Hi, I'd like a small electric cylinder in the catalogue: a motor-driven rod that pushes, pulls and stops where it's told. The buyers are school and university labs and small machine shops building presses, clamps and test rigs, who have no compressed air. Plan on 2,000 a year. It needs 75 mm of stroke, 800 N of push or pull at low speed, and 60 mm/s for light moves. Stopped with the current on, it should hold 1,700 N pushing back on the rod. One full motor step should move the rod 0.025 mm or less. I want a million full out-and-back strokes from it.

It bolts by its front to the plates our customers already have: NEMA 23 pattern, four 5 mm holes on a 47.14 mm square, with a 38.1 mm locating hole right through. Tools fix to an M12 x 1.75 male thread on the rod. Most loads run on their own guides, but a 5 kg tool should be able to ride on the rod alone, and someone will lean on it with 250 N when it's fully out. The rod mustn't spin. Retracted, keep it under 225 mm from thread tip to back end, 62 mm wide and 72 mm high, cables aside, and under 2 kg.

Customers have two-phase stepper drivers, 24 to 48 V, set to 4 A rms a phase. Average draw should stay within 25 W. Their controllers take NPN signals at 5 to 24 V, and they want one at each end of travel that they can shift themselves. It will live indoors at up to 40 °C, with workshop dust about. A teacher with hex keys should be able to get the drive out for service.

# The design

**What the brief turns into**

The worst cases are 800 N along the rod either way while moving, 1,700 N pushing it back at rest, and 250 N sideways on the thread's tip at full stroke. The drive must give the thrust on 4 A rms, and the whole must fit between a NEMA 23 plate and a point 225 mm behind the thread's tip.

**Decisions**

1. **Ball screw, 12 mm with 4 mm lead.** At 90 % efficiency, 800 N needs 800 x 4 / (2,000π x 0.9) = 0.57 N m, plus 0.05 N m of drag. A trapezoidal screw at about 40 % would need 1.3 N m, more than a short motor runs at. A 10 mm lead would need 1.5 N m, and a 2 mm lead would have to turn at 1,800 rpm, where a stepper has little torque left. With 4 mm, 60 mm/s is 900 rpm and a 1.8° step moves the rod 4 / 200 = 0.02 mm.

2. **The screw is the motor's shaft.** A motor beside the body makes two 56 mm frames, 112 mm against 62 allowed. A bought motor in line needs a coupling of 25 to 30 mm, and this layout has only 20.5 mm to spare. So the screw's tail carries the rotor, and we build the motor: bought stator core and rotor, our own bells and winding. The length is 204.5 mm.

3. **The motor.** The stack is 23.5 mm long with eight poles, a 35 mm bore and a 50-tooth rotor of 34.9 mm. I estimate 0.9 N m running and 1.2 N m holding. Thrust at stall is then (0.9 - 0.05) x 1,414 = 1,200 N. Each coil has 25 turns of 0.67 mm wire. A phase is 0.38 ohm cold, so the heat is 2 x 4² x 0.38 = 12 W, or about 16 W once the copper is hot. The air gap is 0.05 mm a side, so each bell's bearing seat and its 34.99 mm spigot for the stator's bore are turned in one chucking.

4. **Thrust stays at the front of the motor.** Two matched 10 x 26 x 8 angular contact bearings sit in the front bell and its nose, clamped solid by a threaded retainer, so their preload needs no setting. Thrust goes on through four M4 screws at each joint: 1,700 / 4 = 425 N each, or 48 MPa on 8.8 mm². The rear 608 bearing floats on a wave washer and takes no thrust but the washer's 30 N.

5. **Bush and wear band take side load.** If the nut guided the rod, its balls would carry the lean. Instead a 30 mm bush in the front flange and a split band on the piston stand 31 mm apart, middle to middle, at full stroke. With 250 N on the tip, 111 mm from the bush's middle, the band carries 250 x 111 / 31.25 = about 890 N and the bush 1,140 N, some 4 MPa on each. Their play lets the rod tilt (0.06 + 0.05) / 2 / 31 = 0.0018 rad. I estimate that the nut's own play allows 0.0022, so at nominal sizes it carries thrust only.

6. **The body's bore aligns everything.** One 36 H7 bore guides the band and centres the front flange and the motor's nose. The body is an extrusion, which gives keyways, switch slot and airway along its length. A plain tube with tie rods would need these added. Stepped corners leave room for nuts behind the front flange.

7. **The rod cannot turn.** Two acetal pads on the piston slide in the keyways. At 1.2 N m each carries 1.2 / (2 x 0.02) = 30 N. A splined rod would be hard to wipe clean.

8. **Dust and air.** A wiper sits in the front boss, which is 3 mm high to house it. A stroke displaces π/4 x 30² x 75 = 53 cm³, which passes a sintered filter in the underside instead of drawing dust past the wiper.

9. **End signals and stops.** A magnet in the piston trips two switches through 1 mm of wall. They slide in side-by-side lanes and lock with a screw. As set, the front one trips at 65 mm; moved 10 mm forward, it trips at full stroke. Urethane bumpers stand 1 mm beyond each end.

**Making 2,000 a year**

- Body: 6063-T6 profile, sawn, bored through, faced, tapped, reamed and anodised.
- Flanges: 6061-T6 bar, milled in two set-ups with the features that meet the body in the first; anodised.
- Rod: 304 tube, turned, ground and hard chromed. Rod end: 303 bar, turned, with milled flats.
- Piston: 6061-T6, turned, then pockets milled. Rotor spacer: 6061-T6, turned. Retainer: 11SMnPb30, turned. Wear band: acetal tube, turned and slit.
- Bells: A380 die castings with draft, and stock only on faces and seats.
- Insulators (PA6-GF30), hood (PA6), pads (acetal), wiper and bumpers (TPU): injection moulded.
- Lead board: FR4, joining the cable's four cores to the windings.
- Bought: screw with nut, bearings, stator core, rotor, bush, filter, magnet, switches, winding wire, cables, wave washer, shim, warning label and fasteners.

**Cables**

The motor cable is clamped under a hood on the motor and leaves toward the front. Both switches lie in the body, so no cable crosses a moving joint.

**Assembly and service**

1. Push the insulators into the stator, wind and varnish the coils, and solder their ends to the board.
2. Fit band, pads and magnet to the piston, then rod, front bumper and rod end.
3. Fit the thrust bearings and retainer in the front bell, then rear bumper, screw with nut, and locknut.
4. Press on the unmagnetised rotor, add spacer and rear bearing, slide on the stator, solder the cable, close the rear bell and magnetise. Fit the hood.
5. Screw the piston onto the nut.
6. Fit filter, dowels and rear flange to the body. Slide the drive in from behind and fit four motor screws.
7. Add the front flange with wiper and bush, then the switches, and stick the warning label on the body's side.

For service, once the tool is off, the same four screws release motor, screw and rod as one. The nut never leaves its screw. A hex key through the rear bell turns the screw by hand.

**Check against the brief**

- Stroke 75 mm: met; the bumpers allow 77 mm.
- 800 N at low speed: to be tested; calculated stall is 1,200 N.
- 60 mm/s: to be tested; thrust falls with speed.
- Hold 1,700 N: to be tested; it needs 1,700 x 4 x 0.9 / 2,000π = 0.97 N m of an estimated 1.2.
- Step: met, 0.02 mm.
- A million strokes: to be tested. The 4.4 kN screw gives (4,400 / 800)³ = 166 million turns, or 4.4 million double strokes; bush, band and wiper are unproven.
- NEMA 23 and M12 interfaces: met; 5 mm holes on 47.14 mm, 38.1 mm boss, M12 x 1.75 stud.
- 250 N lean: met for strength; the stud's thread root sees 250 x 17.5 / 94 = 47 MPa, and the rod's most stressed section about 24 MPa, of some 190 at yield. Side load on the nut is open (below).
- 5 kg tool: its 49 N adds to the lean, and 299 N at the tip gives the thread root 56 MPa, within the same yield; wear is to be tested.
- Rod must not spin: met, with about 0.4° of play each way.
- Size: met, 204.5 x 56 x 63.8 mm.
- Mass: met, about 1.6 kg.
- Driver and switch signals: met; two phases for 4 A, NPN switches for 5 to 24 V.
- 25 W average: to be tested; the windings take 12 cold and about 16 hot.
- 40 °C: open; I estimate a 55 to 70 K rise on 12 W, but the hot 16 W makes it 73 to 93 K, of 80 allowed. The winding needs class F wire and insulation, then a test that also measures the bells' touch temperature.
- Dust: to be tested; the rear bell's 9 mm key hole still needs a plug.
- Service with hex keys: met.

Weak spots, all open:
- There is no brake, so a vertical load runs back when the current is cut, and can crush a hand. A label on the body's side says so, and that such a load needs a brake or counterweight of its own; the manual has to say the same. You have yet to tell us whether a warning is enough, or the screw must get a brake.
- The torque estimate is high for so short a motor; the first ones must be measured, and the stack lengthened if they fall short.
- Tolerances may use about 0.04 of the 0.05 mm air gap; what heat and bending take has to be worked out.
- The nut has 0.05 mm of axial play, and the thread's tip can move about 0.2 mm to each side at full stroke; whether that will do is yours to say.
- About 0.03 mm more play in bush and band, from wear or tolerance, brings side load onto the nut. The H7 bore and f7 rod alone can add 0.025 + 0.011 = 0.036 mm, so the band must be sized to its bore before release.

design.py (build123d, millimetres) builds the pieces and their assembly, and ends with product, the parts list, where each made piece names the folder of its shop programs. Its other words: bodies: what moves as one, the first standing still; joins: how the copies of a body hold; joints: a tree, each at 0 in the pose drawn; flexible: thin and springy; stops: copies that meet at the end of a range; couples: gears, screws, belts and cables; cables: drawn only; order: each copy with the way it comes from, and how far; show: about six seconds of the product at work; stands: false if it is held, hung or bolted down; mounted: what a wall, door or bench holds; in_place: wound, tied or threaded where it sits; carries: the load of its use; yearly: how many are made in a year; spec: the ratings, loads, sizes and flows of such a product; drives: what moves each axis; tools: tool points with their payload; unit: two parts of one bought reducer or screw; tolerances: datums, sizes and fits that matter, by piece. Part 1 of 2:

FILE: design.py
"""NEMA 23 electric rod cylinder: a short hybrid stepper whose shaft is a 12 x 4 ball screw, 75 mm stroke."""
import math

from build123d import *


# The product's y runs from the front flange's face toward the motor; names that end in _Y are places along it.
# Pieces on the axis are built along their own z, which points toward the motor, with their y up.

# ---- NEMA 23 faces
FRAME = 56
AXIS_Z = FRAME / 2
MOUNT_PITCH = 47.14
MOUNT_HOLE = 5
PILOT_D = 38.1
PILOT_H = 1.6
EDGE = 0.3  # broken edges
LEAD_IN = 0.5

# ---- Threads: diameter and pitch
M2, M2_5, M3, M4 = (2, 0.4), (2.5, 0.45), (3, 0.5), (4, 0.7)
STUD = (12, 1.75)
PLUG_THREAD = (22, 1)
ROD_THREAD = (26, 1)
NUT_THREAD = (20, 1)  # the nose of a standard 12 x 4 screw-in ball nut
RETAINER_THREAD = (28, 1)
LOCKNUT_THREAD = (10, 0.75)

# ---- Travel
STROKE = 75
OVERTRAVEL = 1  # to each bumper
SCREW_LEAD = 4

# ---- Body
BODY_W = 55.5
BODY_L = 113
BODY_STEP = 17.8  # from the axis to the walls of the corner steps
BODY_STEP_R = 4.5
BODY_EDGE_R = 2
BORE_D = 36  # H7, bored through in one pass: it guides the piston and centres the front flange and the motor
EXTRUDED_BORE = 35.2
BORE_LEAD_IN = 0.4
REGISTER_D = BORE_D - 0.04  # the front flange's spigot and the motor's nose
KEYWAY_W, KEYWAY_TO = 8.3, 22  # as extruded, with room for its scatter: the pads only keep the rod from turning
KEYWAY_R, KEYWAY_MOUTH_R = 0.5, 1
AIRWAY_TO = 23.9  # air passes under the piston here
VOID_D, VOID_ALONG, VOID_OUT = 6.5, 10.9, 22.3  # hollows that keep the profile's walls even
BREATHER_D, BREATHER_T, BREATHER_AT = 10, 2, 100  # a filter in the underside passes the 53 cm3 that a stroke moves
BREATHER_SEAT_DEPTH, BREATHER_HOLE, BREATHER_TIGHT = 2.2, 7, 0.05
DOWEL_D, DOWEL_L, DOWEL_X = 3, 8, 25
DOWEL_SEAT_D, DOWEL_SEAT_DEPTH = DOWEL_D - 0.02, 4.5
DOWEL_DRILL_D, DOWEL_DRILL_DEPTH = 2.8, 5.5
SLOT_W = 10
LANE_X = 3.1  # two switch lanes, side by side
LANE_Z = 21.1
LANE_D = 4.6  # the lanes' undercut
RIB_W = 2.4  # head of the rib between the lanes
RIB_TOP = 23.2
BODY_SCREW_PITCH = 34
BODY_TAP_DEPTH = 10.5
BODY_DRILL_DEPTH = 13

# ---- Flanges
FRONT_FLANGE_T = 9
REAR_FLANGE_T = 8
FLANGE_R = 2
BOSS_H = 3
CBORE_D = 7.5
CBORE_DEPTH = 4.3
M4_CLEAR = 4.5
NOTCH_RIB_TOP = 20.2
SPIGOT_H = 2
SPIGOT_BORE = 34.2  # clear of the bush, which would swell it
DOWEL_HOLE, DOWEL_HOLE_DEPTH = 3.1, 4
LIP_D = 30.8
BUSH_OD, BUSH_L = 34, 10
BUSH_BORE = 30.03  # as pressed in
BUSH_TIGHT = 0.07  # a wrapped bush is sold this much over its H7 seat
WIPER_OD, WIPER_L = 33, 3
WIPER_LIP_D, WIPER_FREE_OD = 29.4, 33.3  # as moulded: squeezed 22 % between rod and seat
PILOT_SEAT_D, PILOT_SEAT_DEPTH = 38.5, 2  # clear of the NEMA 23 pilot: the motor centres by its nose in the body
NOSE_CLEAR_D = 36.5  # the piston passes too, so that motor, nut and rod come out as one
PAD_NOTCH_W, PAD_NOTCH_R = 10, 2.6

# ---- Rod and rod end
ROD_SIZE = 30
ROD_D = ROD_SIZE - 0.03  # f7
ROD_BORE = 20
ROD_OUT = 7.5  # retracted, ahead of the flange's face
ROD_CHAMFER = 0.6
ROD_SEAT_D, ROD_SEAT_DEPTH = 26.5, 2.2  # H7 for the piston's pilot
ROD_THREAD_DEPTH = 10.5
RELIEF_W = 1.6  # thread reliefs
STUD_L = 20
STUD_NECK_D, STUD_NECK_L, STUD_NECK_R = 11.4, 2.5, 0.5
STUD_CHAMFER = 1.2
STUD_DEPTH, STUD_ROOT = 1.07, 0.3  # the groove of the ISO thread
COLLAR_D, COLLAR_T = 25, 2.5
FLATS_AF, FLATS_DEPTH = 22, 1.8  # held with a spanner while a nut is tightened on the stud
PLUG_L = 8
ROD_TAP_DEPTH = 8.5

# ---- Piston, wear band, pads and bumpers
# Bush and band take all side load. At full stroke they stand 31 apart and let the rod tilt 0.0018 rad;
# the nut's 0.05 of axial play lets it tilt 0.0022 rad, so that its balls carry thrust only.
PISTON_D, PISTON_L = 35.4, 27.5
PISTON_SPIGOT_L = 10
PISTON_PILOT_D, PISTON_PILOT_L = ROD_SEAT_D - 0.03, 2
PISTON_WEB = 2  # from the rod's seat to the nut's
BAND_D, BAND_T, BAND_W, BAND_SPLIT = BORE_D - 0.05, 1.5, 6, 2.5
BAND_GROOVE_D, BAND_GROOVE_W = BAND_D - 2 * BAND_T, BAND_W + 0.1
BAND_LIP_D, BAND_LIP_L, BAND_RAMP = 34.4, 1.2, 0.8  # the split band springs over it
BAND_AT = PISTON_L - BAND_LIP_L - BAND_GROOVE_W
PAD_L, PAD_W, PAD_H, PAD_R = 17, 8, 7.5, 2.6
PAD_POCKET_L, PAD_POCKET_W = PAD_L + 0.1, PAD_W - 0.08  # snug for fitting; in use the keyway shuts the pad in
PAD_AT, PAD_SEAT = 10, 13.8  # from the piston's front, and from the axis to the pocket's floor
PAD_WALL, PAD_CELLS = 2, 3  # ribs between the cells carry the torque from flank to flank
MAGNET_L, MAGNET_W, MAGNET_T = 4, 3, 1.5  # its poles face along the stroke
MAGNET_AT = 9.5  # from the piston's front: both switches can be set to their end of the stroke
MAGNET_POCKET_L, MAGNET_POCKET_W, MAGNET_SEAT = MAGNET_L + MAGNET_W + 0.2, MAGNET_W + 0.1, 15.7
BUMPER_T = 2
FRONT_BUMPER_D = 34.5
REAR_BUMPER_D, REAR_BUMPER_BORE, REAR_BUMPER_PLUG = 24, 14, 1.6
BUMPER_TIGHT = 0.03  # of the diameter that a bumper grips

# ---- Ball screw and screw-in nut 12 x 4
SCREW_D, SCREW_CORE = 12, 9.8
BALL_D = 2.5
NUT_D, NUT_BODY_L, NUT_NOSE_L = 25.5, 24, 10
NUT_SEAT_D = NUT_D + 0.02
NUT_PIN_D, NUT_PIN_AT = 2.5, 10.3  # for a face spanner
ROTOR_SEAT_D, ROTOR_FLAT, ROTOR_TIGHT = 9, 4.1, 0.015
TAIL_KEY, TAIL_KEY_DEPTH = 4, 4  # a hex key holds or turns the screw through the rear bell

# ---- Bearings: bore, outside, width, then the inner ring's outside and the outer ring's inside
THRUST = (10, 26, 8, 15.1, 21.4)  # sealed, and matched face to face: clamped solid, the pair has its preload
TAIL = (8, 22, 7, 12.5, 17.6)
TAIL_SEAT_D = TAIL[1] + 0.005  # 22 H6: the outer ring floats
TAIL_JOURNAL_D = TAIL[0] + 0.005  # k5
SHIM_T = 0.2
WAVE_OD, WAVE_ID, WAVE_T, WAVE_H = 21.6, 17.8, 0.3, 1.2  # at its working height; free it stands 2.06
LOCKNUT_D, LOCKNUT_T = 18, 4
RETAINER_BORE, RETAINER_T = 20.5, 5
RETAINER_NOTCH_D, RETAINER_NOTCH_AT = 3, 10
SPACER_D, SPACER_BORE, SPACER_T = 12, 8.1, 2

# ---- Motor bells
FRONT_BELL_L = 10
REAR_BELL_L = 11
EAR_T = 4.8
EAR_R = 3
MOTOR_STEP = 18.8  # from the axis to the walls of the corner scallops
MOTOR_STEP_R = 4.8
MOTOR_EDGE_R = 2
REAR_EDGE_R = 0.8
DRAFT_OUT, DRAFT_IN = 1.5, 3
CAST_R = 0.6  # inside corners of the castings
TIE_ALONG, TIE_OUT = 16, 24.6  # a tie screw's place, along a side and out from the axis
TIE_HOLE = 3.2
TIE_POCKET_W, TIE_POCKET_DEPTH = 7.5, 2.8  # the heads lie 0.4 under the motor's face
TIE_TAP_DEPTH, TIE_DRILL_DEPTH = 6, 7.5
ROOM = 25.3  # half the width of the eight-sided room for the coil ends
ROOM_R = 2
FRONT_ROOM_DEPTH = 6.5
HUB_D = 36.4
CENTRING_H, CENTRING_EDGE = 1, 0.2  # spigots in the stator's honed bore
CENTRING_D = 34.99  # js6, and square at its root, where the stator's teeth seat
NOSE_D, NOSE_L = REGISTER_D, 12
NOSE_HOLE = 20.5
HUB_GROOVE = (26.5, 31.5, 6)  # coring of the rear hub: inside, outside, depth
REAR_HOLE = 9
WINDOW_W, WINDOW_DEPTH = 14, 8  # the leads' way out of the rear bell

# ---- Stator and rotor
# Both come finished from a core maker. The stator is interlocked in the die, pressed to its height within 0.2 and honed.
# The rotor's interlocked caps are set half a tooth apart in a comb, pressed on a non-magnetic sleeve and ground true to its bore.
SHEET, SEAM = 0.5, 0.05
STATOR_SHEETS = 47
CAP_SHEETS = 19
POLES, POLE_TEETH, ROTOR_TEETH = 8, 6, 50
TOOTH_PITCH = 360 / ROTOR_TEETH
STATOR_BORE = 35
AIR_GAP = 0.05  # each bell's spigot and bearing seat are turned to IT6 in one chucking
TOOTH_GAP, TOOTH_GAP_FLOOR, TOOTH_DEPTH = 1.4, 1.1, 0.65  # the teeth widen toward their roots
POLE_W = 6
SHOE_BACK = 19.3
SLOT_MOUTH = 1.8
YOKE = 24.8  # half the width of the yoke's eight-sided inside
SLEEVE_D = 14  # keeps the magnet's flux out of the steel screw
ROTOR_MAGNET_D, ROTOR_MAGNET_T = 33, 1.5

# ---- Insulators, coils and lead board
PLATE_T, SKIRT_T, SKIRT_PLAY = 1, 0.8, 0.05
SKIRT_JOINT, SKIRT_DRAFT = 0.2, 0.5  # the skirts line yoke, poles and shoes, and meet in mid-stack but for its tolerance
SKIRT_LEAN = 0.1  # by their draft, at mid-stack
LINER = SKIRT_PLAY + SKIRT_T
RIM_IN, RIM_OUT = YOKE - LINER, YOKE - SKIRT_PLAY
GUARD_IN, GUARD_OUT = 19.1, SHOE_BACK + LINER  # lips that keep the coils off the rotor
WIRE_D, WIRE_OVER_ENAMEL, COIL_LAYERS = 0.67, 0.72, 5  # five turns a layer
COIL_IN, COIL_OUT, COIL_T = GUARD_OUT + SKIRT_LEAN, RIM_IN - SKIRT_LEAN, COIL_LAYERS * WIRE_OVER_ENAMEL
POST_D, POST_H = 2.8, PLATE_T + COIL_T + 0.8  # the board stands clear of the coil, with no copper toward it
BOARD_T = 0.8
PEG_X, PEG_UP, PEG_D = 9.5, 22.9, 1.4
BOARD_OUTLINE = [(11.6, 21), (11.6, 23), (10.1, 24.5), (6.4, 24.5), (6.4, 27.6)]  # right half
BOARD_R = 0.6
BOARD_HOLE = PEG_D + 0.2
PAD_PITCH, LEAD_PAD_UP, COIL_PAD_UP = 3, 25.8, 22.8
LEAD_PAD_HOLE = 1.2

# ---- Cable hood
HOOD_W, HOOD_L, HOOD_H = 25.6, 12, 7.8
HOOD_TOP_W, HOOD_FOOT_W, HOOD_LEDGE_H = 14.4, 20.4, 3.6
HOOD_CORNER = 1.2
HOOD_WALL = 1.2
HOOD_DRAFT = 1
APRON_W, APRON_L = 16, 3  # covers the back of the rear bell's window
ARCH_D, ARCH_Z, ARCH_L = 11.4, 1.9, 1
HOOD_SCREW_X, HOOD_SCREW_AT = 9.6, 8.8
HOOD_CBORE_D = 4.4
HOOD_SEAT_Z, HOOD_HOLE = 2, 2.2
MOTOR_CABLE_D = 6.5
CLAMP_L, CLAMP_SQUEEZE = 3, 0.2
CLAMP_RIB_W, CLAMP_BITE = 1, 0.9  # a rib in the arch grips the jacket

# ---- Limit switches
SWITCH_L, SWITCH_W, SWITCH_TOP = 23, 3.6, 25.5
SWITCH_FOOT_D = 4.4
SWITCH_SCREW_AT = 2.6
SWITCH_SCREW_L = 6
SWITCH_REACH = 2.5  # it trips at 3 mT with the magnet this near its middle; the peak is 7 mT, the side lobes 2
SWITCH_CABLE_D, SWITCH_CABLE_Z = 2.8, 23.6

# ---- Warning label, on the body's side
LABEL_L, LABEL_H, LABEL_T, LABEL_R = 60, 25, 0.2, 2  # it stays within the flanges' width

# ---- Places along the axis
BODY_Y = FRONT_FLANGE_T
REAR_FLANGE_Y = BODY_Y + BODY_L
MOTOR_Y = REAR_FLANGE_Y + REAR_FLANGE_T
STACK_Y = MOTOR_Y + FRONT_BELL_L
STACK_L = STATOR_SHEETS * SHEET
REAR_BELL_Y = STACK_Y + STACK_L
CAP_L = CAP_SHEETS * SHEET
ROTOR_L = 2 * CAP_L + ROTOR_MAGNET_T
ROTOR_Y = STACK_Y + (STACK_L - ROTOR_L) / 2
TAIL_Y = ROTOR_Y + ROTOR_L + SPACER_T
REAR_FLOOR = TAIL_Y + TAIL[2] + WAVE_H + SHIM_T - REAR_BELL_Y
LOCKNUT_Y = STACK_Y + CENTRING_H - RETAINER_T
THRUST_Y = LOCKNUT_Y - 2 * THRUST[2]
NOSE_Y = MOTOR_Y - NOSE_L
NUT_Y = NOSE_Y - BUMPER_T - OVERTRAVEL - NUT_BODY_L
PISTON_Y = NUT_Y - PISTON_WEB
ROD_L = ROD_OUT + PISTON_Y
TIP_Y = 8  # the short screw's tip runs free, more than a lead past the balls at full stroke
SCREW_END_Y = TAIL_Y + TAIL[2]
BUSH_Y = FRONT_FLANGE_T + SPIGOT_H - BUSH_L
BOARD_Y = REAR_BELL_Y + POST_H
HOOD_Y = 158
FRONT_SWITCH_Y = 19.5  # trips at 65 out; slid forward to 9.5, at the full stroke
REAR_SWITCH_Y = PISTON_Y + MAGNET_AT - 2 + SWITCH_REACH - SWITCH_L / 2  # trips 2 before home

UP = (Align.CENTER, Align.CENTER, Align.MIN)
DOWN = (Align.CENTER, Align.CENTER, Align.MAX)
OUTWARD = (Align.MIN, Align.CENTER)
ABOVE = (Align.CENTER, Align.MIN)


def polar(radius, angle):
    return radius * math.cos(math.radians(angle)), radius * math.sin(math.radians(angle))


def turned(point, angle):
    c, s = polar(1, angle)
    return point[0] * c - point[1] * s, point[0] * s + point[1] * c


def square(pitch):
    return [turned((pitch / 2, pitch / 2), 90 * k) for k in range(4)]


def tap_drill(thread):
    return thread[0] - thread[1]


def drill_point(diameter):
    return diameter / 2 / math.tan(math.radians(59))


def relief_d(thread):
    """Diameter of the relief behind an outside thread."""
    return thread[0] - 1.4 * thread[1]


MOUNT_HOLES = square(MOUNT_PITCH)
BODY_SCREWS = square(BODY_SCREW_PITCH)
TIE_SCREWS = [turned((-TIE_ALONG, TIE_OUT), 90 * k) for k in range(4)]
DOWELS = [(-DOWEL_X, 0), (DOWEL_X, 0)]
VOIDS = [turned((side * VOID_ALONG, VOID_OUT), 90 * k) for k in range(4) for side in (1, -1)]
PEGS = [(-PEG_X, PEG_UP), (PEG_X, PEG_UP)]
BOARD_PADS_X = [(k - 1.5) * PAD_PITCH for k in range(4)]
STATOR_GAP_ANGLES = [360 / POLES * p + (k - (POLE_TEETH - 2) / 2) * TOOTH_PITCH for p in range(POLES) for k in range(POLE_TEETH - 1)]
ROTOR_GAP_ANGLES = [90 + (k + 0.25) * TOOTH_PITCH for k in range(ROTOR_TEETH)]  # a quarter tooth off the top: turned over, a cap stands half a tooth on


# ---------------------------------------------------------------- sketches
def half_section(points):
    """A turned piece's section from (diameter, z) corners."""
    with BuildSketch(Plane.XZ) as section:
        with BuildLine():
            Polyline([(d / 2, z) for d, z in points], close=True)
        make_face()
    return section.sketch


def stepped_corners(width, step, step_r, edge_r):
    """Corners (x, y, radius) of a square with a rounded step in each corner, anticlockwise."""
    quarter = [(width / 2, step, edge_r), (step, step, step_r), (step, width / 2, edge_r)]
    return [(*turned((x, y), 90 * k), r) for k in range(4) for x, y, r in quarter]


def rounded_outline(corners, z=0):
    with BuildSketch(Plane.XY.offset(z)) as outline:
        Polygon(*[c[:2] for c in corners], align=None)
        for radius in sorted({c[2] for c in corners} - {0}):
            spots = [Vector(x, y) for x, y, r in corners if r == radius]
            fillet([v for v in outline.vertices() if any((Vector(v.X, v.Y) - s).length < 1e-6 for s in spots)], radius)
    return outline.sketch


MOTOR_CORNERS = stepped_corners(FRAME, MOTOR_STEP, MOTOR_STEP_R, MOTOR_EDGE_R)


def octagon(half_width, radius=0):
    return [(*polar(half_width / math.cos(math.pi / 8), 22.5 + 45 * k), radius) for k in range(8)]


def winding_slots(inset=0):
    """The slots between the poles, drawn in by inset, with their mouths run into the bore."""
    half = 180 / POLES
    c, s = polar(1, half)
    back, flank, yoke = SHOE_BACK + inset, POLE_W / 2 + inset, YOKE - inset
    mouth = turned((STATOR_BORE / 2 - 1, -SLOT_MOUTH / 2), half)
    shoe = turned(((back - s * SLOT_MOUTH / 2) / c, -SLOT_MOUTH / 2), half)
    side = [mouth, shoe, (back, flank), (yoke, flank)]
    with BuildSketch() as slots:
        with PolarLocations(0, POLES):
            Polygon(*side, polar(yoke / c, half), *[turned((x, -y), 2 * half) for x, y in reversed(side)], align=None)
    return slots.sketch


def tooth_gap(way):
    """The gap between two teeth, with its mouth on x = 0 and its floor toward +x (way 1) or -x (way -1)."""
    floor, open_end = TOOTH_GAP_FLOOR / 2, TOOTH_GAP - TOOTH_GAP_FLOOR / 2
    corners = [(TOOTH_DEPTH, -floor), (TOOTH_DEPTH, floor), (-TOOTH_DEPTH, open_end), (-TOOTH_DEPTH, -open_end)]
    with BuildSketch() as gap:
        Polygon(*[(way * x, way * y) for x, y in corners], align=None)
    return gap.sketch


def eight_sided_ring(inside, outside):
    with BuildSketch() as ring:
        Polygon(*[c[:2] for c in octagon(outside)], align=None)
        Polygon(*[c[:2] for c in octagon(inside)], align=None, mode=Mode.SUBTRACT)
    return ring.sketch


def switch_lanes(rib_top, z=0):
    """The slot for the limit switches: two round lanes under an open top."""
    with BuildSketch(Plane.XY.offset(z)) as lanes:
        with Locations((0, rib_top)):
            Rectangle(SLOT_W, FRAME / 2, align=ABOVE)
        with Locations((-LANE_X, LANE_Z), (LANE_X, LANE_Z)):
            Circle(LANE_D / 2)
            if rib_top > LANE_Z:
                Rectangle(SLOT_W / 2 - RIB_W / 2, LANE_D, align=ABOVE)
    return lanes.sketch


def body_section():
    with BuildSketch() as section:
        add(rounded_outline(stepped_corners(BODY_W, BODY_STEP, BODY_STEP_R, BODY_EDGE_R)))
        add(switch_lanes(RIB_TOP), mode=Mode.SUBTRACT)
        fillet([v for v in section.vertices() if abs(v.X) < SLOT_W and v.Y > RIB_TOP - 0.01], 0.4)
        with BuildSketch(mode=Mode.PRIVATE) as bore:
            Circle(EXTRUDED_BORE / 2)
            RectangleRounded(2 * KEYWAY_TO, KEYWAY_W, KEYWAY_R)  # keyways for the pads
            RectangleRounded(AIRWAY_TO, KEYWAY_W, KEYWAY_R, rotation=-90, align=OUTWARD)
            fillet([v for v in bore.vertices() if abs(math.hypot(v.X, v.Y) - EXTRUDED_BORE / 2) < 1e-6], KEYWAY_MOUTH_R)
        add(bore.sketch, mode=Mode.SUBTRACT)
        with Locations(*VOIDS):
            Circle(VOID_D / 2, mode=Mode.SUBTRACT)
    return section.sketch


def flange_outline():
    with BuildSketch() as outline:
        RectangleRounded(FRAME, FRAME, FLANGE_R)
    return outline.sketch


def flatted_circle(diameter, flat, z=0):
    with BuildSketch(Plane.XY.offset(z)) as outline:
        Circle(diameter / 2)
        with Locations((0, flat)):
            Rectangle(diameter, diameter, align=ABOVE, mode=Mode.SUBTRACT)
    return outline.sketch


def stepped_hole(diameter, depth, core, drill_depth):
    """A blind hole from z = 0 toward -z, drilled to core and then opened to diameter."""
    with BuildPart() as hole:
        revolve(half_section([(0, 0), (diameter, 0), (diameter, -depth), (core, -depth), (core, -drill_depth), (0, -drill_depth - drill_point(core))]), Axis.Z)
    return hole.part


def tapped_hole(thread, tap_depth, drill_depth):
    return stepped_hole(thread[0], tap_depth, tap_drill(thread), drill_depth)


def dowel_hole():
    """A flange's blind hole for a dowel, from z = 0 toward -z."""
    with BuildPart() as hole:
        revolve(half_section([(0, 0), (DOWEL_HOLE + 2 * EDGE, 0), (DOWEL_HOLE, -EDGE), (DOWEL_HOLE, -DOWEL_HOLE_DEPTH), (0, -DOWEL_HOLE_DEPTH - drill_point(DOWEL_HOLE))]), Axis.Z)
    return hole.part


def lead_in(diameter, size):
    """The chamfer at the mouth of a bore that runs from z = 0 toward -z."""
    with BuildPart() as cone:
        Cone(diameter / 2, diameter / 2 + size, size, align=DOWN)
    return cone.part


# ---------------------------------------------------------------- body and flanges
def make_body():
    screw_hole = tapped_hole(M4, BODY_TAP_DEPTH, BODY_DRILL_DEPTH)
    dowel_seat = stepped_hole(DOWEL_SEAT_D, DOWEL_SEAT_DEPTH, DOWEL_DRILL_D, DOWEL_DRILL_DEPTH) + lead_in(DOWEL_SEAT_D, EDGE)
    bore_mouth, breather_mouth = lead_in(BORE_D, BORE_LEAD_IN), lead_in(BREATHER_D, EDGE)
    section = body_section()
    with BuildPart() as body:
        extrude(section, BODY_L)
        Hole(BORE_D / 2)
        with Locations(Plane.XY.offset(BODY_L), Plane.XY.rotated((0, 180, 0))):
            add(bore_mouth, mode=Mode.SUBTRACT)
            with Locations(*BODY_SCREWS):
                add(screw_hole, mode=Mode.SUBTRACT)
            with Locations(*DOWELS):
                add(dowel_seat, mode=Mode.SUBTRACT)
        with Locations(Plane((0, -BODY_W / 2, BREATHER_AT), z_dir=(0, -1, 0))):
            CounterBoreHole(BREATHER_HOLE / 2, BREATHER_D / 2, BREATHER_SEAT_DEPTH, depth=BODY_W / 2 - AIRWAY_TO + 1)
            add(breather_mouth, mode=Mode.SUBTRACT)
    return body.part


FRONT_FLANGE_BORE = [(0, -BOSS_H), (LIP_D, -BOSS_H), (LIP_D, BUSH_Y - WIPER_L), (WIPER_OD, BUSH_Y - WIPER_L), (WIPER_OD, BUSH_Y), (BUSH_OD, BUSH_Y),
                     (BUSH_OD, FRONT_FLANGE_T - EDGE), (SPIGOT_BORE, FRONT_FLANGE_T), (SPIGOT_BORE, FRONT_FLANGE_T + SPIGOT_H), (0, FRONT_FLANGE_T + SPIGOT_H)]


def make_front_flange():
    """z = 0 is the mounting face: NEMA 23 holes and boss."""
    hole = dowel_hole()
    with BuildPart() as flange:
        extrude(flange_outline(), FRONT_FLANGE_T)
        chamfer(flange.edges().filter_by(Plane.XY), EDGE)
        Cylinder(PILOT_D / 2, BOSS_H, align=DOWN)
        chamfer(flange.edges().group_by(Axis.Z)[0], EDGE)
        with Locations((0, 0, FRONT_FLANGE_T)):
            Cylinder(REGISTER_D / 2, SPIGOT_H, align=UP)
        chamfer(flange.edges().group_by(Axis.Z)[-1], EDGE)
        revolve(half_section(FRONT_FLANGE_BORE), Axis.Z, mode=Mode.SUBTRACT)
        extrude(switch_lanes(NOTCH_RIB_TOP), FRONT_FLANGE_T, mode=Mode.SUBTRACT)
        with BuildSketch():  # the notch's broken edges
            with Locations((0, FRAME / 2 - EDGE)):
                Polygon((-SLOT_W / 2, 0), (SLOT_W / 2, 0), (SLOT_W / 2 + EDGE, EDGE), (-SLOT_W / 2 - EDGE, EDGE), align=None)
        extrude(amount=FRONT_FLANGE_T, mode=Mode.SUBTRACT)
        with Locations(*[(x, y, FRONT_FLANGE_T) for x, y in DOWELS]):
            add(hole, mode=Mode.SUBTRACT)
        with Locations(Plane.XY.rotated((0, 180, 0))):
            with Locations(*MOUNT_HOLES):
                CounterSinkHole(MOUNT_HOLE / 2, MOUNT_HOLE / 2 + 0.2, counter_sink_angle=90)
            with Locations(*BODY_SCREWS):
                CounterBoreHole(M4_CLEAR / 2, CBORE_D / 2, CBORE_DEPTH)
    return flange.part


def make_rear_flange():
    """z = 0 lies on the body; the back takes a NEMA 23 motor."""
    hole, seat_mouth = dowel_hole(), lead_in(PILOT_SEAT_D, EDGE)
    with BuildPart() as flange:
        extrude(flange_outline(), REAR_FLANGE_T)
        chamfer(flange.edges().filter_by(Plane.XY), EDGE)
        with BuildSketch():  # the pads pass here
            RectangleRounded(2 * KEYWAY_TO, PAD_NOTCH_W, PAD_NOTCH_R)
        extrude(amount=REAR_FLANGE_T, mode=Mode.SUBTRACT)
        with Locations((0, 0, REAR_FLANGE_T)):
            CounterBoreHole(NOSE_CLEAR_D / 2, PILOT_SEAT_D / 2, PILOT_SEAT_DEPTH)
            add(seat_mouth, mode=Mode.SUBTRACT)
            with Locations(*BODY_SCREWS):
                CounterBoreHole(M4_CLEAR / 2, CBORE_D / 2, CBORE_DEPTH)
        with Locations(Plane.XY.rotated((0, 180, 0))):
            with Locations(*MOUNT_HOLES):
                CounterSinkHole(M4[0] / 2, M4[0] / 2 + 0.2, counter_sink_angle=90)
            with Locations(*DOWELS):
                add(hole, mode=Mode.SUBTRACT)
    return flange.part


# ---------------------------------------------------------------- rod, piston and bumpers
def make_rod():
    """z = 0 is the front end."""
    plug, plug_relief = PLUG_THREAD[0], ROD_TAP_DEPTH + RELIEF_W
    d, seat, thread_end = ROD_THREAD[0], ROD_L - ROD_SEAT_DEPTH, ROD_L - ROD_THREAD_DEPTH
    with BuildPart() as rod:
        revolve(half_section([
            (plug + 0.4, 0), (ROD_D - 2 * ROD_CHAMFER, 0), (ROD_D, ROD_CHAMFER), (ROD_D, ROD_L), (ROD_SEAT_D + 2 * EDGE, ROD_L), (ROD_SEAT_D, ROD_L - EDGE),
            (ROD_SEAT_D, seat), (d, seat - (ROD_SEAT_D - d) / 2), (d, thread_end), (d + 0.2, thread_end), (d + 0.2, thread_end - RELIEF_W), (ROD_BORE, thread_end - RELIEF_W),
            (ROD_BORE, plug_relief), (plug + 0.2, plug_relief), (plug + 0.2, ROD_TAP_DEPTH), (plug, ROD_TAP_DEPTH), (plug, 0.2)]), Axis.Z)
    return rod.part


def make_rod_end():
    """z = 0 is the collar's back; the stud is M12 x 1.75."""
    tip = -COLLAR_T - STUD_L
    neck = -COLLAR_T - STUD_NECK_L
    pitch, root_r = STUD[1], STUD[0] / 2 - STUD_DEPTH
    flank = (STUD_DEPTH + 0.1) * math.tan(math.radians(30))
    with BuildPart() as groove:  # one turn of the stud's thread
        with BuildLine():
            turn = Helix(pitch, pitch, root_r)
        with BuildSketch(Plane.XZ):
            with Locations((root_r, 0)):
                Polygon((0, -STUD_ROOT / 2), (STUD_DEPTH + 0.1, -STUD_ROOT / 2 - flank), (STUD_DEPTH + 0.1, STUD_ROOT / 2 + flank), (0, STUD_ROOT / 2), align=None)
        sweep(path=turn, is_frenet=True)
    with BuildPart() as end:
        revolve(half_section([
            (0, tip), (STUD[0] - 2 * STUD_CHAMFER, tip), (STUD[0], tip + STUD_CHAMFER), (STUD[0], neck), (STUD_NECK_D, neck), (STUD_NECK_D, -COLLAR_T),
            (COLLAR_D - 2 * EDGE, -COLLAR_T), (COLLAR_D, EDGE - COLLAR_T), (COLLAR_D, 0), (relief_d(PLUG_THREAD), 0), (relief_d(PLUG_THREAD), RELIEF_W),
            (PLUG_THREAD[0], RELIEF_W), (PLUG_THREAD[0], PLUG_L - 0.7), (PLUG_THREAD[0] - 1.4, PLUG_L), (0, PLUG_L)]), Axis.Z)
        fillet(end.edges().filter_by_position(Axis.Z, -COLLAR_T - 0.01, 0.01 - COLLAR_T).filter_by(GeomType.CIRCLE).sort_by(SortBy.RADIUS)[0], STUD_NECK_R)
        with Locations(*[(0, 0, neck - pitch * (k + 1)) for k in range(round((neck - tip) / pitch) + 1)]):
            add(groove.part, mode=Mode.SUBTRACT)
        with BuildSketch(Plane.XY.offset(-COLLAR_T)):  # spanner flats
            with PolarLocations(FLATS_AF / 2, 2):
                Rectangle(COLLAR_D, COLLAR_D, align=OUTWARD)
        extrude(amount=FLATS_DEPTH, mode=Mode.SUBTRACT)
    return end.part


def make_piston():
    """z = 0 is the rod's seat; the spigot ahead of it screws into the rod and takes the nut's nose."""
    d, nose, tip = ROD_THREAD[0], NUT_THREAD[0], -PISTON_SPIGOT_L
    relief, lip = -PISTON_PILOT_L - RELIEF_W, PISTON_L - BAND_LIP_L
    with BuildPart() as piston:
        revolve(half_section([
            (nose, tip), (d - 1.4, tip), (d, tip + 0.7), (d, relief), (relief_d(ROD_THREAD), relief), (relief_d(ROD_THREAD), -PISTON_PILOT_L),
            (d, -PISTON_PILOT_L), (PISTON_PILOT_D, EDGE - PISTON_PILOT_L), (PISTON_PILOT_D, 0), (PISTON_D - 2 * LEAD_IN, 0), (PISTON_D, LEAD_IN),
            (PISTON_D, BAND_AT), (BAND_GROOVE_D, BAND_AT), (BAND_GROOVE_D, lip), (BAND_LIP_D, lip), (BAND_LIP_D, PISTON_L - BAND_RAMP), (BAND_LIP_D - 2 * BAND_RAMP, PISTON_L),
            (NUT_SEAT_D + 2 * LEAD_IN, PISTON_L), (NUT_SEAT_D, PISTON_L - LEAD_IN), (NUT_SEAT_D, PISTON_WEB), (nose + 0.4, PISTON_WEB), (nose, PISTON_WEB - 0.2)]), Axis.Z)
        for side in (1, -1):
            with BuildSketch(Plane((side * PAD_SEAT, 0, PAD_AT), x_dir=(0, 0, 1), z_dir=(side, 0, 0))):
                RectangleRounded(PAD_POCKET_L, PAD_POCKET_W, PAD_R)
            extrude(amount=PAD_H, mode=Mode.SUBTRACT)
        with BuildSketch(Plane((0, MAGNET_SEAT, MAGNET_AT), x_dir=(0, 0, 1), z_dir=(0, 1, 0))):
            SlotOverall(MAGNET_POCKET_L, MAGNET_POCKET_W)
        extrude(amount=PISTON_D / 2 - MAGNET_SEAT + 1, mode=Mode.SUBTRACT)
    return piston.part


def make_wear_band():
    """A ring split on +x, which lies on the floor of its groove."""
    with BuildPart() as band:
        Cylinder(BAND_D / 2, BAND_W, align=UP)
        chamfer(band.edges().filter_by(GeomType.CIRCLE), EDGE)
        Hole(BAND_GROOVE_D / 2)
        with BuildSketch():
            Rectangle(BAND_D, BAND_SPLIT, align=OUTWARD)
        extrude(amount=BAND_W, mode=Mode.SUBTRACT)
    return band.part


def pad_cores():
    pitch = (PAD_L - PAD_WALL) / PAD_CELLS
    with BuildPart() as cores:
        with BuildSketch():
            with GridLocations(pitch, 0, PAD_CELLS, 1):
                RectangleRounded(pitch - PAD_WALL, PAD_W - 2 * PAD_WALL, 1)
        extrude(amount=PAD_H - PAD_WALL, taper=2)
    return cores.part


def make_guide_pad():
    """A sliding key, cored from below between ribs; z = 0 is its seat."""
    cores = pad_cores()
    with BuildPart() as pad:
        with BuildSketch():
            RectangleRounded(PAD_L, PAD_W, PAD_R)
        extrude(amount=PAD_H)
        chamfer(pad.edges().filter_by(Plane.XY), EDGE)
        add(cores, mode=Mode.SUBTRACT)
    return pad.part


def make_front_bumper():
    with BuildPart() as bumper:
        Cylinder(FRONT_BUMPER_D / 2, BUMPER_T, align=UP)
        Hole(ROD_SIZE * (1 - BUMPER_TIGHT) / 2)
    return bumper.part


def make_rear_bumper():
    """z = 0 lies on the bell's nose."""
    plug = NOSE_HOLE * (1 + BUMPER_TIGHT)
    with BuildPart() as bumper:
        revolve(half_section([
            (REAR_BUMPER_BORE, -BUMPER_T), (REAR_BUMPER_D - 2 * LEAD_IN, -BUMPER_T), (REAR_BUMPER_D, LEAD_IN - BUMPER_T), (REAR_BUMPER_D, 0), (plug, 0),
            (plug, REAR_BUMPER_PLUG - LEAD_IN), (plug - 2 * LEAD_IN, REAR_BUMPER_PLUG), (REAR_BUMPER_BORE + 2, REAR_BUMPER_PLUG), (REAR_BUMPER_BORE + 2, 0), (REAR_BUMPER_BORE, 0)]), Axis.Z)
    return bumper.part


WIPER_BORE = [(ROD_SIZE + 0.5, WIPER_L), (ROD_SIZE + 0.5, 1.7), (WIPER_LIP_D, 0.6)]


def make_wiper():
    """z = 0 is the front; the lip leans forward and presses on the rod."""
    with BuildPart() as wiper:
        revolve(half_section([*WIPER_BORE, (WIPER_LIP_D, 0.2), (ROD_SIZE + 0.6, 0.2), (ROD_SIZE + 1.3, 1.1), (ROD_SIZE + 1.9, 0), (WIPER_FREE_OD, 0), (WIPER_FREE_OD, WIPER_L)]), Axis.Z)
    return wiper.part


# ---------------------------------------------------------------- motor
def coil_room(z, depth):
    """The room for the coil ends round a bell's hub, sunk from z by depth (negative: toward -z)."""
    grow = 2 * abs(depth) * math.tan(math.radians(DRAFT_IN))
    with BuildPart() as room:
        extrude(rounded_outline(octagon(ROOM, ROOM_R), z), depth, taper=DRAFT_IN)
        revolve(half_section([(0, z), (HUB_D, z), (HUB_D + grow, z + depth), (0, z + depth)]), Axis.Z, mode=Mode.SUBTRACT)
        fillet(room.edges().group_by(Axis.Z)[0 if depth < 0 else -1], 0.8)
    return room.part


def front_bell_shell():
    """The front bell between its two faces, as the die forms it; the die parts behind the ears."""
    room = coil_room(FRONT_BELL_L, -FRONT_ROOM_DEPTH)
    with BuildPart() as pocket:  # for a tie screw's head
        with BuildSketch():
            with Locations((TIE_OUT + TIE_POCKET_W / 2, TIE_ALONG)):
                SlotCenterToCenter(TIE_POCKET_W, TIE_POCKET_W)
        extrude(amount=TIE_POCKET_DEPTH, taper=DRAFT_IN)
        fillet(pocket.edges().group_by(Axis.Z)[-1], CAST_R)
    with BuildPart() as shell:
        with BuildSketch(Plane.XY.offset(EAR_T)):
            RectangleRounded(FRAME, FRAME, EAR_R)
        extrude(amount=-EAR_T, taper=DRAFT_OUT)
        extrude(rounded_outline(MOTOR_CORNERS, EAR_T), FRONT_BELL_L - EAR_T, taper=DRAFT_OUT)
        add(room, mode=Mode.SUBTRACT)
        with PolarLocations(0, 4):
            add(pocket.part, mode=Mode.SUBTRACT)
    return shell.part


FRONT_HUB_TOP = FRONT_BELL_L + CENTRING_H
THRUST_FLOOR = THRUST_Y - MOTOR_Y
THRUST_TOP = LOCKNUT_Y - MOTOR_Y - RELIEF_W


def make_front_bell():
    """z = 0 is the motor's face, with its NEMA 23 pilot and holes."""
    shell = front_bell_shell()
    d = RETAINER_THREAD[0]
    with BuildPart() as bell:
        add(shell)
        revolve(half_section([(0, -NOSE_L), (NOSE_D - 2 * LEAD_IN, -NOSE_L), (NOSE_D, LEAD_IN - NOSE_L), (NOSE_D, -PILOT_H), (PILOT_D - 2 * EDGE, -PILOT_H),
                              (PILOT_D, EDGE - PILOT_H), (PILOT_D, 0), (0, 0)]), Axis.Z)
        revolve(half_section([(0, FRONT_BELL_L), (CENTRING_D, FRONT_BELL_L), (CENTRING_D, FRONT_HUB_TOP - CENTRING_EDGE), (CENTRING_D - 2 * CENTRING_EDGE, FRONT_HUB_TOP),
                              (0, FRONT_HUB_TOP)]), Axis.Z)
        revolve(half_section([(0, -NOSE_L), (NOSE_HOLE, -NOSE_L), (NOSE_HOLE, THRUST_FLOOR), (THRUST[1], THRUST_FLOOR), (THRUST[1], THRUST_TOP - LEAD_IN),
                              (THRUST[1] + 2 * LEAD_IN, THRUST_TOP), (d + 0.2, THRUST_TOP), (d + 0.2, THRUST_TOP + RELIEF_W), (d, THRUST_TOP + RELIEF_W),
                              (d, FRONT_HUB_TOP - 0.2), (d + 0.4, FRONT_HUB_TOP), (0, FRONT_HUB_TOP)]), Axis.Z, mode=Mode.SUBTRACT)
        with Locations(*MOUNT_HOLES):
            Hole(MOUNT_HOLE / 2)
        with Locations(*TIE_SCREWS):
            Hole(TIE_HOLE / 2)
    return bell.part


def rear_bell_outside():
    with BuildPart() as outside:
        extrude(rounded_outline(MOTOR_CORNERS), REAR_BELL_L, taper=DRAFT_OUT)
        fillet(outside.edges().group_by(Axis.Z)[-1], REAR_EDGE_R)
    return outside.part


def rear_bell_shell():
    """The rear bell behind its face, as the die forms it."""
    block = rear_bell_outside()
    room = coil_room(0, REAR_FLOOR)
    inside, outside, deep = HUB_GROOVE
    lean = 2 * deep * math.tan(math.radians(DRAFT_IN))
    with BuildPart() as shell:
        add(block)
        add(room, mode=Mode.SUBTRACT)
        revolve(half_section([(inside, 0), (outside, 0), (outside - lean, deep), (inside + lean, deep)]), Axis.Z, mode=Mode.SUBTRACT)
        with BuildSketch():  # window for the lead board and the cable's cores
            with Locations((0, ROOM - 2)):
                Rectangle(WINDOW_W, WINDOW_W, align=ABOVE)
        extrude(amount=WINDOW_DEPTH, taper=DRAFT_IN, mode=Mode.SUBTRACT)
    return shell.part


HOOD_SCREW_Z = HOOD_Y + HOOD_SCREW_AT - REAR_BELL_Y


def make_rear_bell():
    """z = 0 lies on the stack."""
    shell = rear_bell_shell()
    hole = tapped_hole(M3, TIE_TAP_DEPTH, TIE_DRILL_DEPTH)
    with BuildPart() as bell:
        add(shell)
        revolve(half_section([(HUB_GROOVE[1], 0), (CENTRING_D, 0), (CENTRING_D, CENTRING_EDGE - CENTRING_H), (CENTRING_D - 2 * CENTRING_EDGE, -CENTRING_H),
                              (HUB_GROOVE[1], -CENTRING_H)]), Axis.Z)
        revolve(half_section([(0, 0), (TAIL[1] + 2 * LEAD_IN, 0), (TAIL_SEAT_D, LEAD_IN), (TAIL_SEAT_D, REAR_FLOOR), (REAR_HOLE, REAR_FLOOR),
                              (REAR_HOLE, REAR_BELL_L), (0, REAR_BELL_L)]), Axis.Z, mode=Mode.SUBTRACT)
        with Locations(*[Location((x, y, 0), (180, 0, 0)) for x, y in TIE_SCREWS]):
            add(hole, mode=Mode.SUBTRACT)
        with Locations(*[Plane((x, FRAME / 2, HOOD_SCREW_Z), z_dir=(0, 1, 0)) for x in (-HOOD_SCREW_X, HOOD_SCREW_X)]):
            Hole(M2[0] / 2, FRAME / 2 - ROOM + 1.5)
    return bell.part


BOBBIN_W = POLE_W + 2 * (LINER + SKIRT_LEAN)
SKIRT_H = (STACK_L - SKIRT_JOINT) / 2


def wire_rooms():
    """The slots inside the insulator; they narrow as its skirts do, so that the wall stays even."""
    with BuildSketch() as slots:
        add(winding_slots(LINER))
        with Locations(*PEGS):  # ribs under the posts
            Circle(POST_D / 2, mode=Mode.SUBTRACT)
    with BuildPart() as rooms:
        extrude(slots.sketch, SKIRT_H, taper=SKIRT_DRAFT)
        mirror(about=Plane.XY, mode=Mode.REPLACE)
        extrude(slots.sketch, PLATE_T)
    return rooms.part


def make_insulator():
    """z = 0 lies on the stack; skirts line the slots up to their mouths, and rim and guards hold the coil ends."""
    ring, rooms = eight_sided_ring(GUARD_IN, RIM_OUT), wire_rooms()
    with BuildPart() as insulator:
        with BuildSketch():  # skirts
            add(eight_sided_ring(SHOE_BACK + SKIRT_PLAY, RIM_OUT))
            with PolarLocations(GUARD_IN, POLES):
                Rectangle(YOKE - GUARD_IN, POLE_W + 2 * SKIRT_PLAY, align=OUTWARD, mode=Mode.SUBTRACT)
        extrude(amount=-SKIRT_H, taper=SKIRT_DRAFT)
        extrude(ring, PLATE_T)
        add(rooms, mode=Mode.SUBTRACT)
        with BuildSketch(Plane.XY.offset(PLATE_T)):  # rim and guards
            add(ring)
            add(winding_slots(LINER), mode=Mode.SUBTRACT)
            with PolarLocations(GUARD_OUT, POLES):
                Rectangle(RIM_IN - GUARD_OUT, BOBBIN_W + 1, align=OUTWARD, mode=Mode.SUBTRACT)
        extrude(amount=COIL_T, taper=SKIRT_DRAFT)
        with BuildSketch(Plane.XY.offset(PLATE_T)):
            with Locations(*PEGS):
                Circle(POST_D / 2)
        extrude(amount=POST_H - PLATE_T, taper=2 * SKIRT_DRAFT)
        with Locations(*[(x, y, POST_H) for x, y in PEGS]):
            Cylinder(PEG_D / 2, BOARD_T, align=UP)
        chamfer(insulator.edges().group_by(Axis.Z)[-1], 0.2)
    return insulator.part


def board_outline():
    return rounded_outline([(x, y, BOARD_R) for x, y in BOARD_OUTLINE + [(-x, y) for x, y in reversed(BOARD_OUTLINE)]])


def make_lead_board():
    with BuildPart() as board:
        extrude(board_outline(), BOARD_T)
        with Locations(*PEGS):
            Hole(BOARD_HOLE / 2)
        with Locations(*[(x, LEAD_PAD_UP) for x in BOARD_PADS_X]):
            Hole(LEAD_PAD_HOLE / 2)
    return board.part


def make_bearing_retainer():
    """z = 0 presses the outer rings; four notches take a peg key."""
    d = RETAINER_THREAD[0]
    with BuildPart() as retainer:
        revolve(half_section([(RETAINER_BORE, 0), (d - 1.4, 0), (d, 0.7), (d, RETAINER_T - LEAD_IN), (d - 2 * LEAD_IN, RETAINER_T), (RETAINER_BORE, RETAINER_T)]), Axis.Z)
        with PolarLocations(RETAINER_NOTCH_AT, 4):
            Hole(RETAINER_NOTCH_D / 2)
    return retainer.part


def make_rotor_spacer():
    with BuildPart() as spacer:
        Cylinder(SPACER_D / 2, SPACER_T, align=UP)
        Hole(SPACER_BORE / 2)
    return spacer.part


def hood_gable(inset):
    """The hood's end view, drawn in by inset, at its back."""
    slope = math.atan2(HOOD_H - HOOD_LEDGE_H, (HOOD_FOOT_W - HOOD_TOP_W) / 2)
    shift = inset * math.tan(slope / 2)
    side = [(HOOD_W / 2, 0), (HOOD_W / 2, HOOD_LEDGE_H - inset), (HOOD_FOOT_W / 2 - shift, HOOD_LEDGE_H - inset), (HOOD_TOP_W / 2 - shift, HOOD_H - inset)]
    with BuildSketch(Plane.XZ.offset(-HOOD_L)) as gable:
        Polygon(*side, *[(-x, z) for x, z in reversed(side)], align=None)
    return gable.sketch


def arch(width, centre_z, y):
    """A round-topped opening that stands on z = 0 and spreads by the draft."""
    spread = width / 2 / math.cos(math.radians(HOOD_DRAFT)) + centre_z * math.tan(math.radians(HOOD_DRAFT))
    x, z = polar(width / 2, HOOD_DRAFT)
    with BuildSketch(Plane.XZ.offset(-y)) as outline:
        with BuildLine():
            Polyline((-x, centre_z + z), (-spread, 0), (spread, 0), (x, centre_z + z))
            ThreePointArc((x, centre_z + z), (0, centre_z + width / 2), (-x, centre_z + z))
        make_face()
    return outline.sketch


HOOD_SCREWS = [(x, HOOD_SCREW_AT) for x in (-HOOD_SCREW_X, HOOD_SCREW_X)]
CLAMP_D = MOTOR_CABLE_D - CLAMP_SQUEEZE


def hood_room():
    """The hood's hollow, with the arch that clamps the cable."""
    with BuildPart() as room:
        with BuildSketch():
            with Locations((0, HOOD_WALL)):
                RectangleRounded(HOOD_W - 2 * HOOD_WALL, HOOD_L - 2 * HOOD_WALL, 1, align=ABOVE)
                Rectangle(CLAMP_D + 2 * HOOD_WALL, CLAMP_L - HOOD_WALL, align=ABOVE, mode=Mode.SUBTRACT)
            with Locations(*[(x + math.copysign(HOOD_CBORE_D / 2, x), y + HOOD_CBORE_D / 2) for x, y in HOOD_SCREWS]):  # screw bosses
                RectangleRounded(2 * HOOD_CBORE_D + 2, 2 * HOOD_CBORE_D + 2, 1.5, mode=Mode.SUBTRACT)
        extrude(amount=HOOD_H, taper=HOOD_DRAFT)
        extrude(hood_gable(HOOD_WALL), HOOD_L, dir=(0, -1, 0), mode=Mode.INTERSECT)
        extrude(arch(CLAMP_D, CLAMP_D / 2, -ARCH_L), ARCH_L + CLAMP_L + 1, dir=(0, 1, 0))
        with Locations((0, CLAMP_L - CLAMP_RIB_W / 2, MOTOR_CABLE_D - CLAMP_BITE)):
            Box(CLAMP_D, CLAMP_RIB_W, CLAMP_BITE, align=UP, mode=Mode.SUBTRACT)
    return room.part


def hood_outside():
    with BuildPart() as collar:
        extrude(arch(ARCH_D, ARCH_Z, HOOD_WALL), HOOD_WALL + ARCH_L, dir=(0, -1, 0))
        with BuildSketch():
            with Locations((0, -ARCH_L)):
                Rectangle(HOOD_W, HOOD_L, align=ABOVE)
        extrude(amount=HOOD_H, taper=HOOD_DRAFT, mode=Mode.INTERSECT)
    with BuildPart() as outside:
        with BuildSketch():
            RectangleRounded(HOOD_W, HOOD_L, HOOD_CORNER, align=ABOVE)
        extrude(amount=HOOD_H, taper=HOOD_DRAFT)
        extrude(hood_gable(0), HOOD_L, dir=(0, -1, 0), mode=Mode.INTERSECT)
        add(collar.part)
        with BuildSketch():
            with Locations((0, HOOD_L)):
                RectangleRounded(APRON_W, 2 * APRON_L, HOOD_CORNER)
        extrude(amount=HOOD_WALL, taper=HOOD_DRAFT)
    return outside.part


def make_cable_hood():
    """z = 0 lies on the motor, y = 0 is the front; the arch squeezes the cable's jacket onto the stack."""
    outside, room = hood_outside(), hood_room()
    with BuildPart() as hood:
        add(outside)
        add(room, mode=Mode.SUBTRACT)
        with Locations(*HOOD_SCREWS):
            Hole(HOOD_HOLE / 2)
        with BuildSketch(Plane.XY.offset(HOOD_SEAT_Z)):
            with Locations(*HOOD_SCREWS):
                Circle(HOOD_CBORE_D / 2)
        extrude(amount=HOOD_H, taper=-HOOD_DRAFT, mode=Mode.SUBTRACT)
    return hood.part

# ---------------------------------------------------------------- bought parts
def make_stator_stack():
    sheet_edge = rounded_outline(stepped_corners(FRAME - 2 * SEAM, MOTOR_STEP - SEAM, MOTOR_STEP_R + SEAM, MOTOR_EDGE_R - SEAM))
    gap = tooth_gap(1)
    with BuildPart() as stack:
        with BuildSketch():
            add(rounded_outline(MOTOR_CORNERS))
            Circle(STATOR_BORE / 2, mode=Mode.SUBTRACT)
            add(winding_slots(), mode=Mode.SUBTRACT)
            with Locations(*[Location(polar(STATOR_BORE / 2, a), a) for a in STATOR_GAP_ANGLES]):
                add(gap, mode=Mode.SUBTRACT)
            with Locations(*TIE_SCREWS):
                Circle(TIE_HOLE / 2, mode=Mode.SUBTRACT)
        extrude(amount=STACK_L)
        with BuildSketch(*[Plane.XY.offset(k * SHEET - SEAM / 2) for k in range(1, STATOR_SHEETS)]):  # seams between the sheets
            Rectangle(FRAME + 1, FRAME + 1)
            add(sheet_edge, mode=Mode.SUBTRACT)
        extrude(amount=SEAM, mode=Mode.SUBTRACT)
    return stack.part


ROTOR_D = STATOR_BORE - 2 * AIR_GAP


def make_rotor_cap():
    """z = 0 is the outer end, with the lead-in for the stator."""
    gap = tooth_gap(-1)
    with BuildPart() as cap:
        Cylinder(ROTOR_D / 2, CAP_L, align=UP)
        chamfer(cap.edges().sort_by(Axis.Z)[0], EDGE)
        Hole(SLEEVE_D / 2)
        with BuildSketch():
            with Locations(*[Location(polar(ROTOR_D / 2, a), a) for a in ROTOR_GAP_ANGLES]):
                add(gap)
        extrude(amount=CAP_L, mode=Mode.SUBTRACT)
    return cap.part


def make_rotor_sleeve():
    bore, mouth = flatted_circle(ROTOR_SEAT_D, ROTOR_FLAT + 0.02), lead_in(ROTOR_SEAT_D, EDGE)
    with BuildPart() as sleeve:
        Cylinder(SLEEVE_D / 2, ROTOR_L, align=UP)
        extrude(bore, ROTOR_L, mode=Mode.SUBTRACT)
        add(mouth, rotation=(180, 0, 0), mode=Mode.SUBTRACT)
    return sleeve.part


def make_ball_screw():
    """z = 0 is the tip. The far end is machined as the motor's shaft."""
    shoulder, seat, tail, end = (y - TIP_Y for y in (THRUST_Y, ROTOR_Y, ROTOR_Y + ROTOR_L, SCREW_END_Y))
    track_r, seat_d = (SCREW_CORE + BALL_D) / 2, ROTOR_SEAT_D + ROTOR_TIGHT
    with BuildPart() as groove:  # one turn of the ball track
        with BuildLine():
            turn = Helix(SCREW_LEAD, SCREW_LEAD, track_r)
        with BuildSketch(Plane.XZ):
            with Locations((track_r, 0)):
                Circle(BALL_D / 2)
        sweep(path=turn, is_frenet=True)
    with BuildPart() as screw:
        revolve(half_section([
            (0, 0), (SCREW_D - 2 * LEAD_IN, 0), (SCREW_D, LEAD_IN), (SCREW_D, shoulder), (THRUST[0], shoulder), (THRUST[0], seat - LEAD_IN),
            (THRUST[0] - EDGE, seat), (seat_d, seat), (seat_d, tail - LEAD_IN), (seat_d - 2 * EDGE, tail), (TAIL_JOURNAL_D, tail), (TAIL_JOURNAL_D, end - LEAD_IN),
            (TAIL[0] - 2 * LEAD_IN, end), (0, end)]), Axis.Z)
        with Locations(*[Location((0, 0, k * SCREW_LEAD - 2.3), (0, 0, -70)) for k in range(int(shoulder / SCREW_LEAD))]):
            add(groove.part, mode=Mode.SUBTRACT)
        with BuildSketch(Plane.XY.offset(seat)):  # the flat that drives the rotor
            with Locations((0, ROTOR_FLAT)):
                Rectangle(ROTOR_SEAT_D, ROTOR_SEAT_D, align=ABOVE)
        extrude(amount=ROTOR_L, mode=Mode.SUBTRACT)
        with BuildSketch(Plane.XY.offset(end)):
            RegularPolygon(TAIL_KEY / 2, 6, major_radius=False)
        extrude(amount=-TAIL_KEY_DEPTH, mode=Mode.SUBTRACT)
    return screw.part


def make_ball_nut():
    """z = 0 is the shoulder; the threaded nose points to -z."""
    # its balls and their track are not drawn
    d, seal = NUT_THREAD[0], SCREW_D + 4
    with BuildPart() as nut:
        revolve(half_section([
            (SCREW_D + 1, -NUT_NOSE_L), (d - 1.4, -NUT_NOSE_L), (d, 0.7 - NUT_NOSE_L), (d, -RELIEF_W), (relief_d(NUT_THREAD), -RELIEF_W), (relief_d(NUT_THREAD), 0),
            (NUT_D - 2 * LEAD_IN, 0), (NUT_D, LEAD_IN), (NUT_D, NUT_BODY_L - LEAD_IN), (NUT_D - 2 * LEAD_IN, NUT_BODY_L),
            (seal, NUT_BODY_L), (seal, NUT_BODY_L - 1), (SCREW_D, NUT_BODY_L - 1), (SCREW_D, 0), (SCREW_D + 1, 0)]), Axis.Z)
        with Locations(*[(side * NUT_PIN_AT, 0, NUT_BODY_L) for side in (1, -1)]):
            Hole(NUT_PIN_D / 2, NUT_PIN_D)
        for k in range(3):  # deflectors
            with BuildSketch(Plane((*polar(NUT_D / 2, 90 - 120 * k), NUT_BODY_L / 2 + 4 / 3 * SCREW_LEAD * (k - 1)), x_dir=(0, 0, 1), z_dir=(*polar(1, 90 - 120 * k), 0))):
                SlotOverall(9, 5, rotation=45)
            extrude(amount=-1, mode=Mode.SUBTRACT)
    return nut.part


def ball_row(size):
    """Radius of a bearing's ball circle, and of its balls."""
    bore, outside = size[:2]
    return (bore + outside) / 4, 0.145 * (outside - bore)


def make_inner_ring(size):
    bore, _, width, shoulder, _ = size
    pitch_r, ball_r = ball_row(size)
    with BuildPart() as ring:
        Cylinder(shoulder / 2, width, align=UP)
        Hole(bore / 2)
        with Locations((0, 0, width / 2)):
            Torus(pitch_r, ball_r + 0.01, mode=Mode.SUBTRACT)
    return ring.part


def make_outer_ring(size):
    # the row of balls is drawn as one ring, joined to the outer ring between the shields
    _, outside, width, shoulder, inside = size
    with BuildPart() as ring:
        Cylinder(outside / 2, width, align=UP)
        chamfer(ring.edges().filter_by(GeomType.CIRCLE), EDGE)
        Hole(shoulder / 2 + EDGE)
        with Locations((0, 0, 0), (0, 0, width)):
            Cylinder(inside / 2, 2 * EDGE, mode=Mode.SUBTRACT)
        with Locations((0, 0, width / 2)):
            Cylinder(inside / 2, width - 4 * EDGE, mode=Mode.SUBTRACT)
            Torus(*ball_row(size))
    return ring.part


def make_ring(bore, outside, thickness):
    with BuildPart() as ring:
        Cylinder(outside / 2, thickness, align=UP)
        Hole(bore / 2)
    return ring.part


def make_locknut():
    with BuildPart() as nut:
        revolve(half_section([(LOCKNUT_THREAD[0], 0), (13.5, 0), (LOCKNUT_D, 1.2), (LOCKNUT_D, LOCKNUT_T), (LOCKNUT_THREAD[0], LOCKNUT_T)]), Axis.Z)
        with PolarLocations(LOCKNUT_D / 2, 4):
            Box(4, 3, LOCKNUT_T, align=UP, mode=Mode.SUBTRACT)
    return nut.part


def wave_edge(diameter):
    wave = (WAVE_H - WAVE_T) / 2
    return Edge.make_spline([(*polar(diameter / 2, a), wave + polar(wave, 3 * a)[0]) for a in range(0, 360, 10)], periodic=True)


def make_wave_washer():
    with BuildPart() as washer:
        extrude(Face.make_surface_from_curves(wave_edge(WAVE_ID), wave_edge(WAVE_OD)), amount=WAVE_T, dir=(0, 0, 1))
    return washer.part


def make_rod_bush():
    with BuildPart() as bush:
        Cylinder((BUSH_OD + BUSH_TIGHT) / 2, BUSH_L, align=UP)
        chamfer(bush.edges().filter_by(GeomType.CIRCLE), 0.2)
        Hole(BUSH_BORE / 2)
    return bush.part


def make_coil():
    """Wound round the pole on +x; z = 0 is the middle of the stack."""
    length = STACK_L + 2 * PLATE_T
    with BuildPart() as coil:
        with BuildSketch(Plane.YZ.offset(COIL_IN)):
            RectangleRounded(BOBBIN_W + 2 * COIL_T, length + 2 * COIL_T, COIL_T)
            Rectangle(BOBBIN_W, length, mode=Mode.SUBTRACT)
        extrude(amount=COIL_OUT - COIL_IN)
        fillet([edge for face in coil.faces().filter_by(Axis.X) for edge in face.outer_wire().edges()], 0.8)
    return coil.part


def make_switch_magnet():
    """Magnetised along y."""
    with BuildPart() as magnet:
        Box(MAGNET_W, MAGNET_L, MAGNET_T, align=UP)
        chamfer(magnet.edges(), 0.15)
    return magnet.part


def make_chamfered_round(diameter, length):
    with BuildPart() as piece:
        Cylinder(diameter / 2, length, align=UP)
        chamfer(piece.edges().filter_by(GeomType.CIRCLE), EDGE)
    return piece.part


SWITCH_LIFT = (LANE_D - SWITCH_FOOT_D) / 2  # the screw jacks the foot up against the lane's lips
SWITCH_H = SWITCH_TOP - LANE_Z - SWITCH_LIFT


def make_limit_switch():
    """The foot's axis is y, from the front end; z is up."""
    with BuildPart() as switch:
        with BuildSketch(Plane.XZ):
            Circle(SWITCH_FOOT_D / 2)
            RectangleRounded(SWITCH_W, SWITCH_H, 0.3, align=ABOVE)
        extrude(amount=-SWITCH_L)
        with Locations((0, SWITCH_SCREW_AT, 0)):
            Hole(M2_5[0] / 2)
        with Locations((0, SWITCH_L - 3, SWITCH_H)):  # lamp
            Box(1.6, 2, 0.4, mode=Mode.SUBTRACT)
    return switch.part


def make_slotted_set_screw():
    with BuildPart() as screw:
        Cylinder(M2_5[0] / 2, SWITCH_SCREW_L, align=DOWN)
        chamfer(screw.edges().filter_by(GeomType.CIRCLE).sort_by(Axis.Z)[0], 0.8)
        Box(M2_5[0], 0.5, 1.8, mode=Mode.SUBTRACT)
    return screw.part


def make_warning_label():
    """z = 0 is the gummed side."""
    # its print is not drawn
    with BuildPart() as label:
        with BuildSketch():
            RectangleRounded(LABEL_L, LABEL_H, LABEL_R)
        extrude(amount=LABEL_T)
    return label.part


def make_cap_screw(d, length, head_d, key):
    """ISO 4762"""
    with BuildPart() as screw:
        Cylinder(head_d / 2, d, align=UP)
        chamfer(screw.edges().sort_by(Axis.Z)[-1], 0.09 * d)
        Cylinder(d / 2, length, align=DOWN)
        chamfer(screw.edges().sort_by(Axis.Z)[0], 0.12 * d)
        with BuildSketch(Plane.XY.offset(d)):
            RegularPolygon(key / 2, 6, major_radius=False, rotation=30)
        extrude(amount=-0.55 * d, mode=Mode.SUBTRACT)
    return screw.part
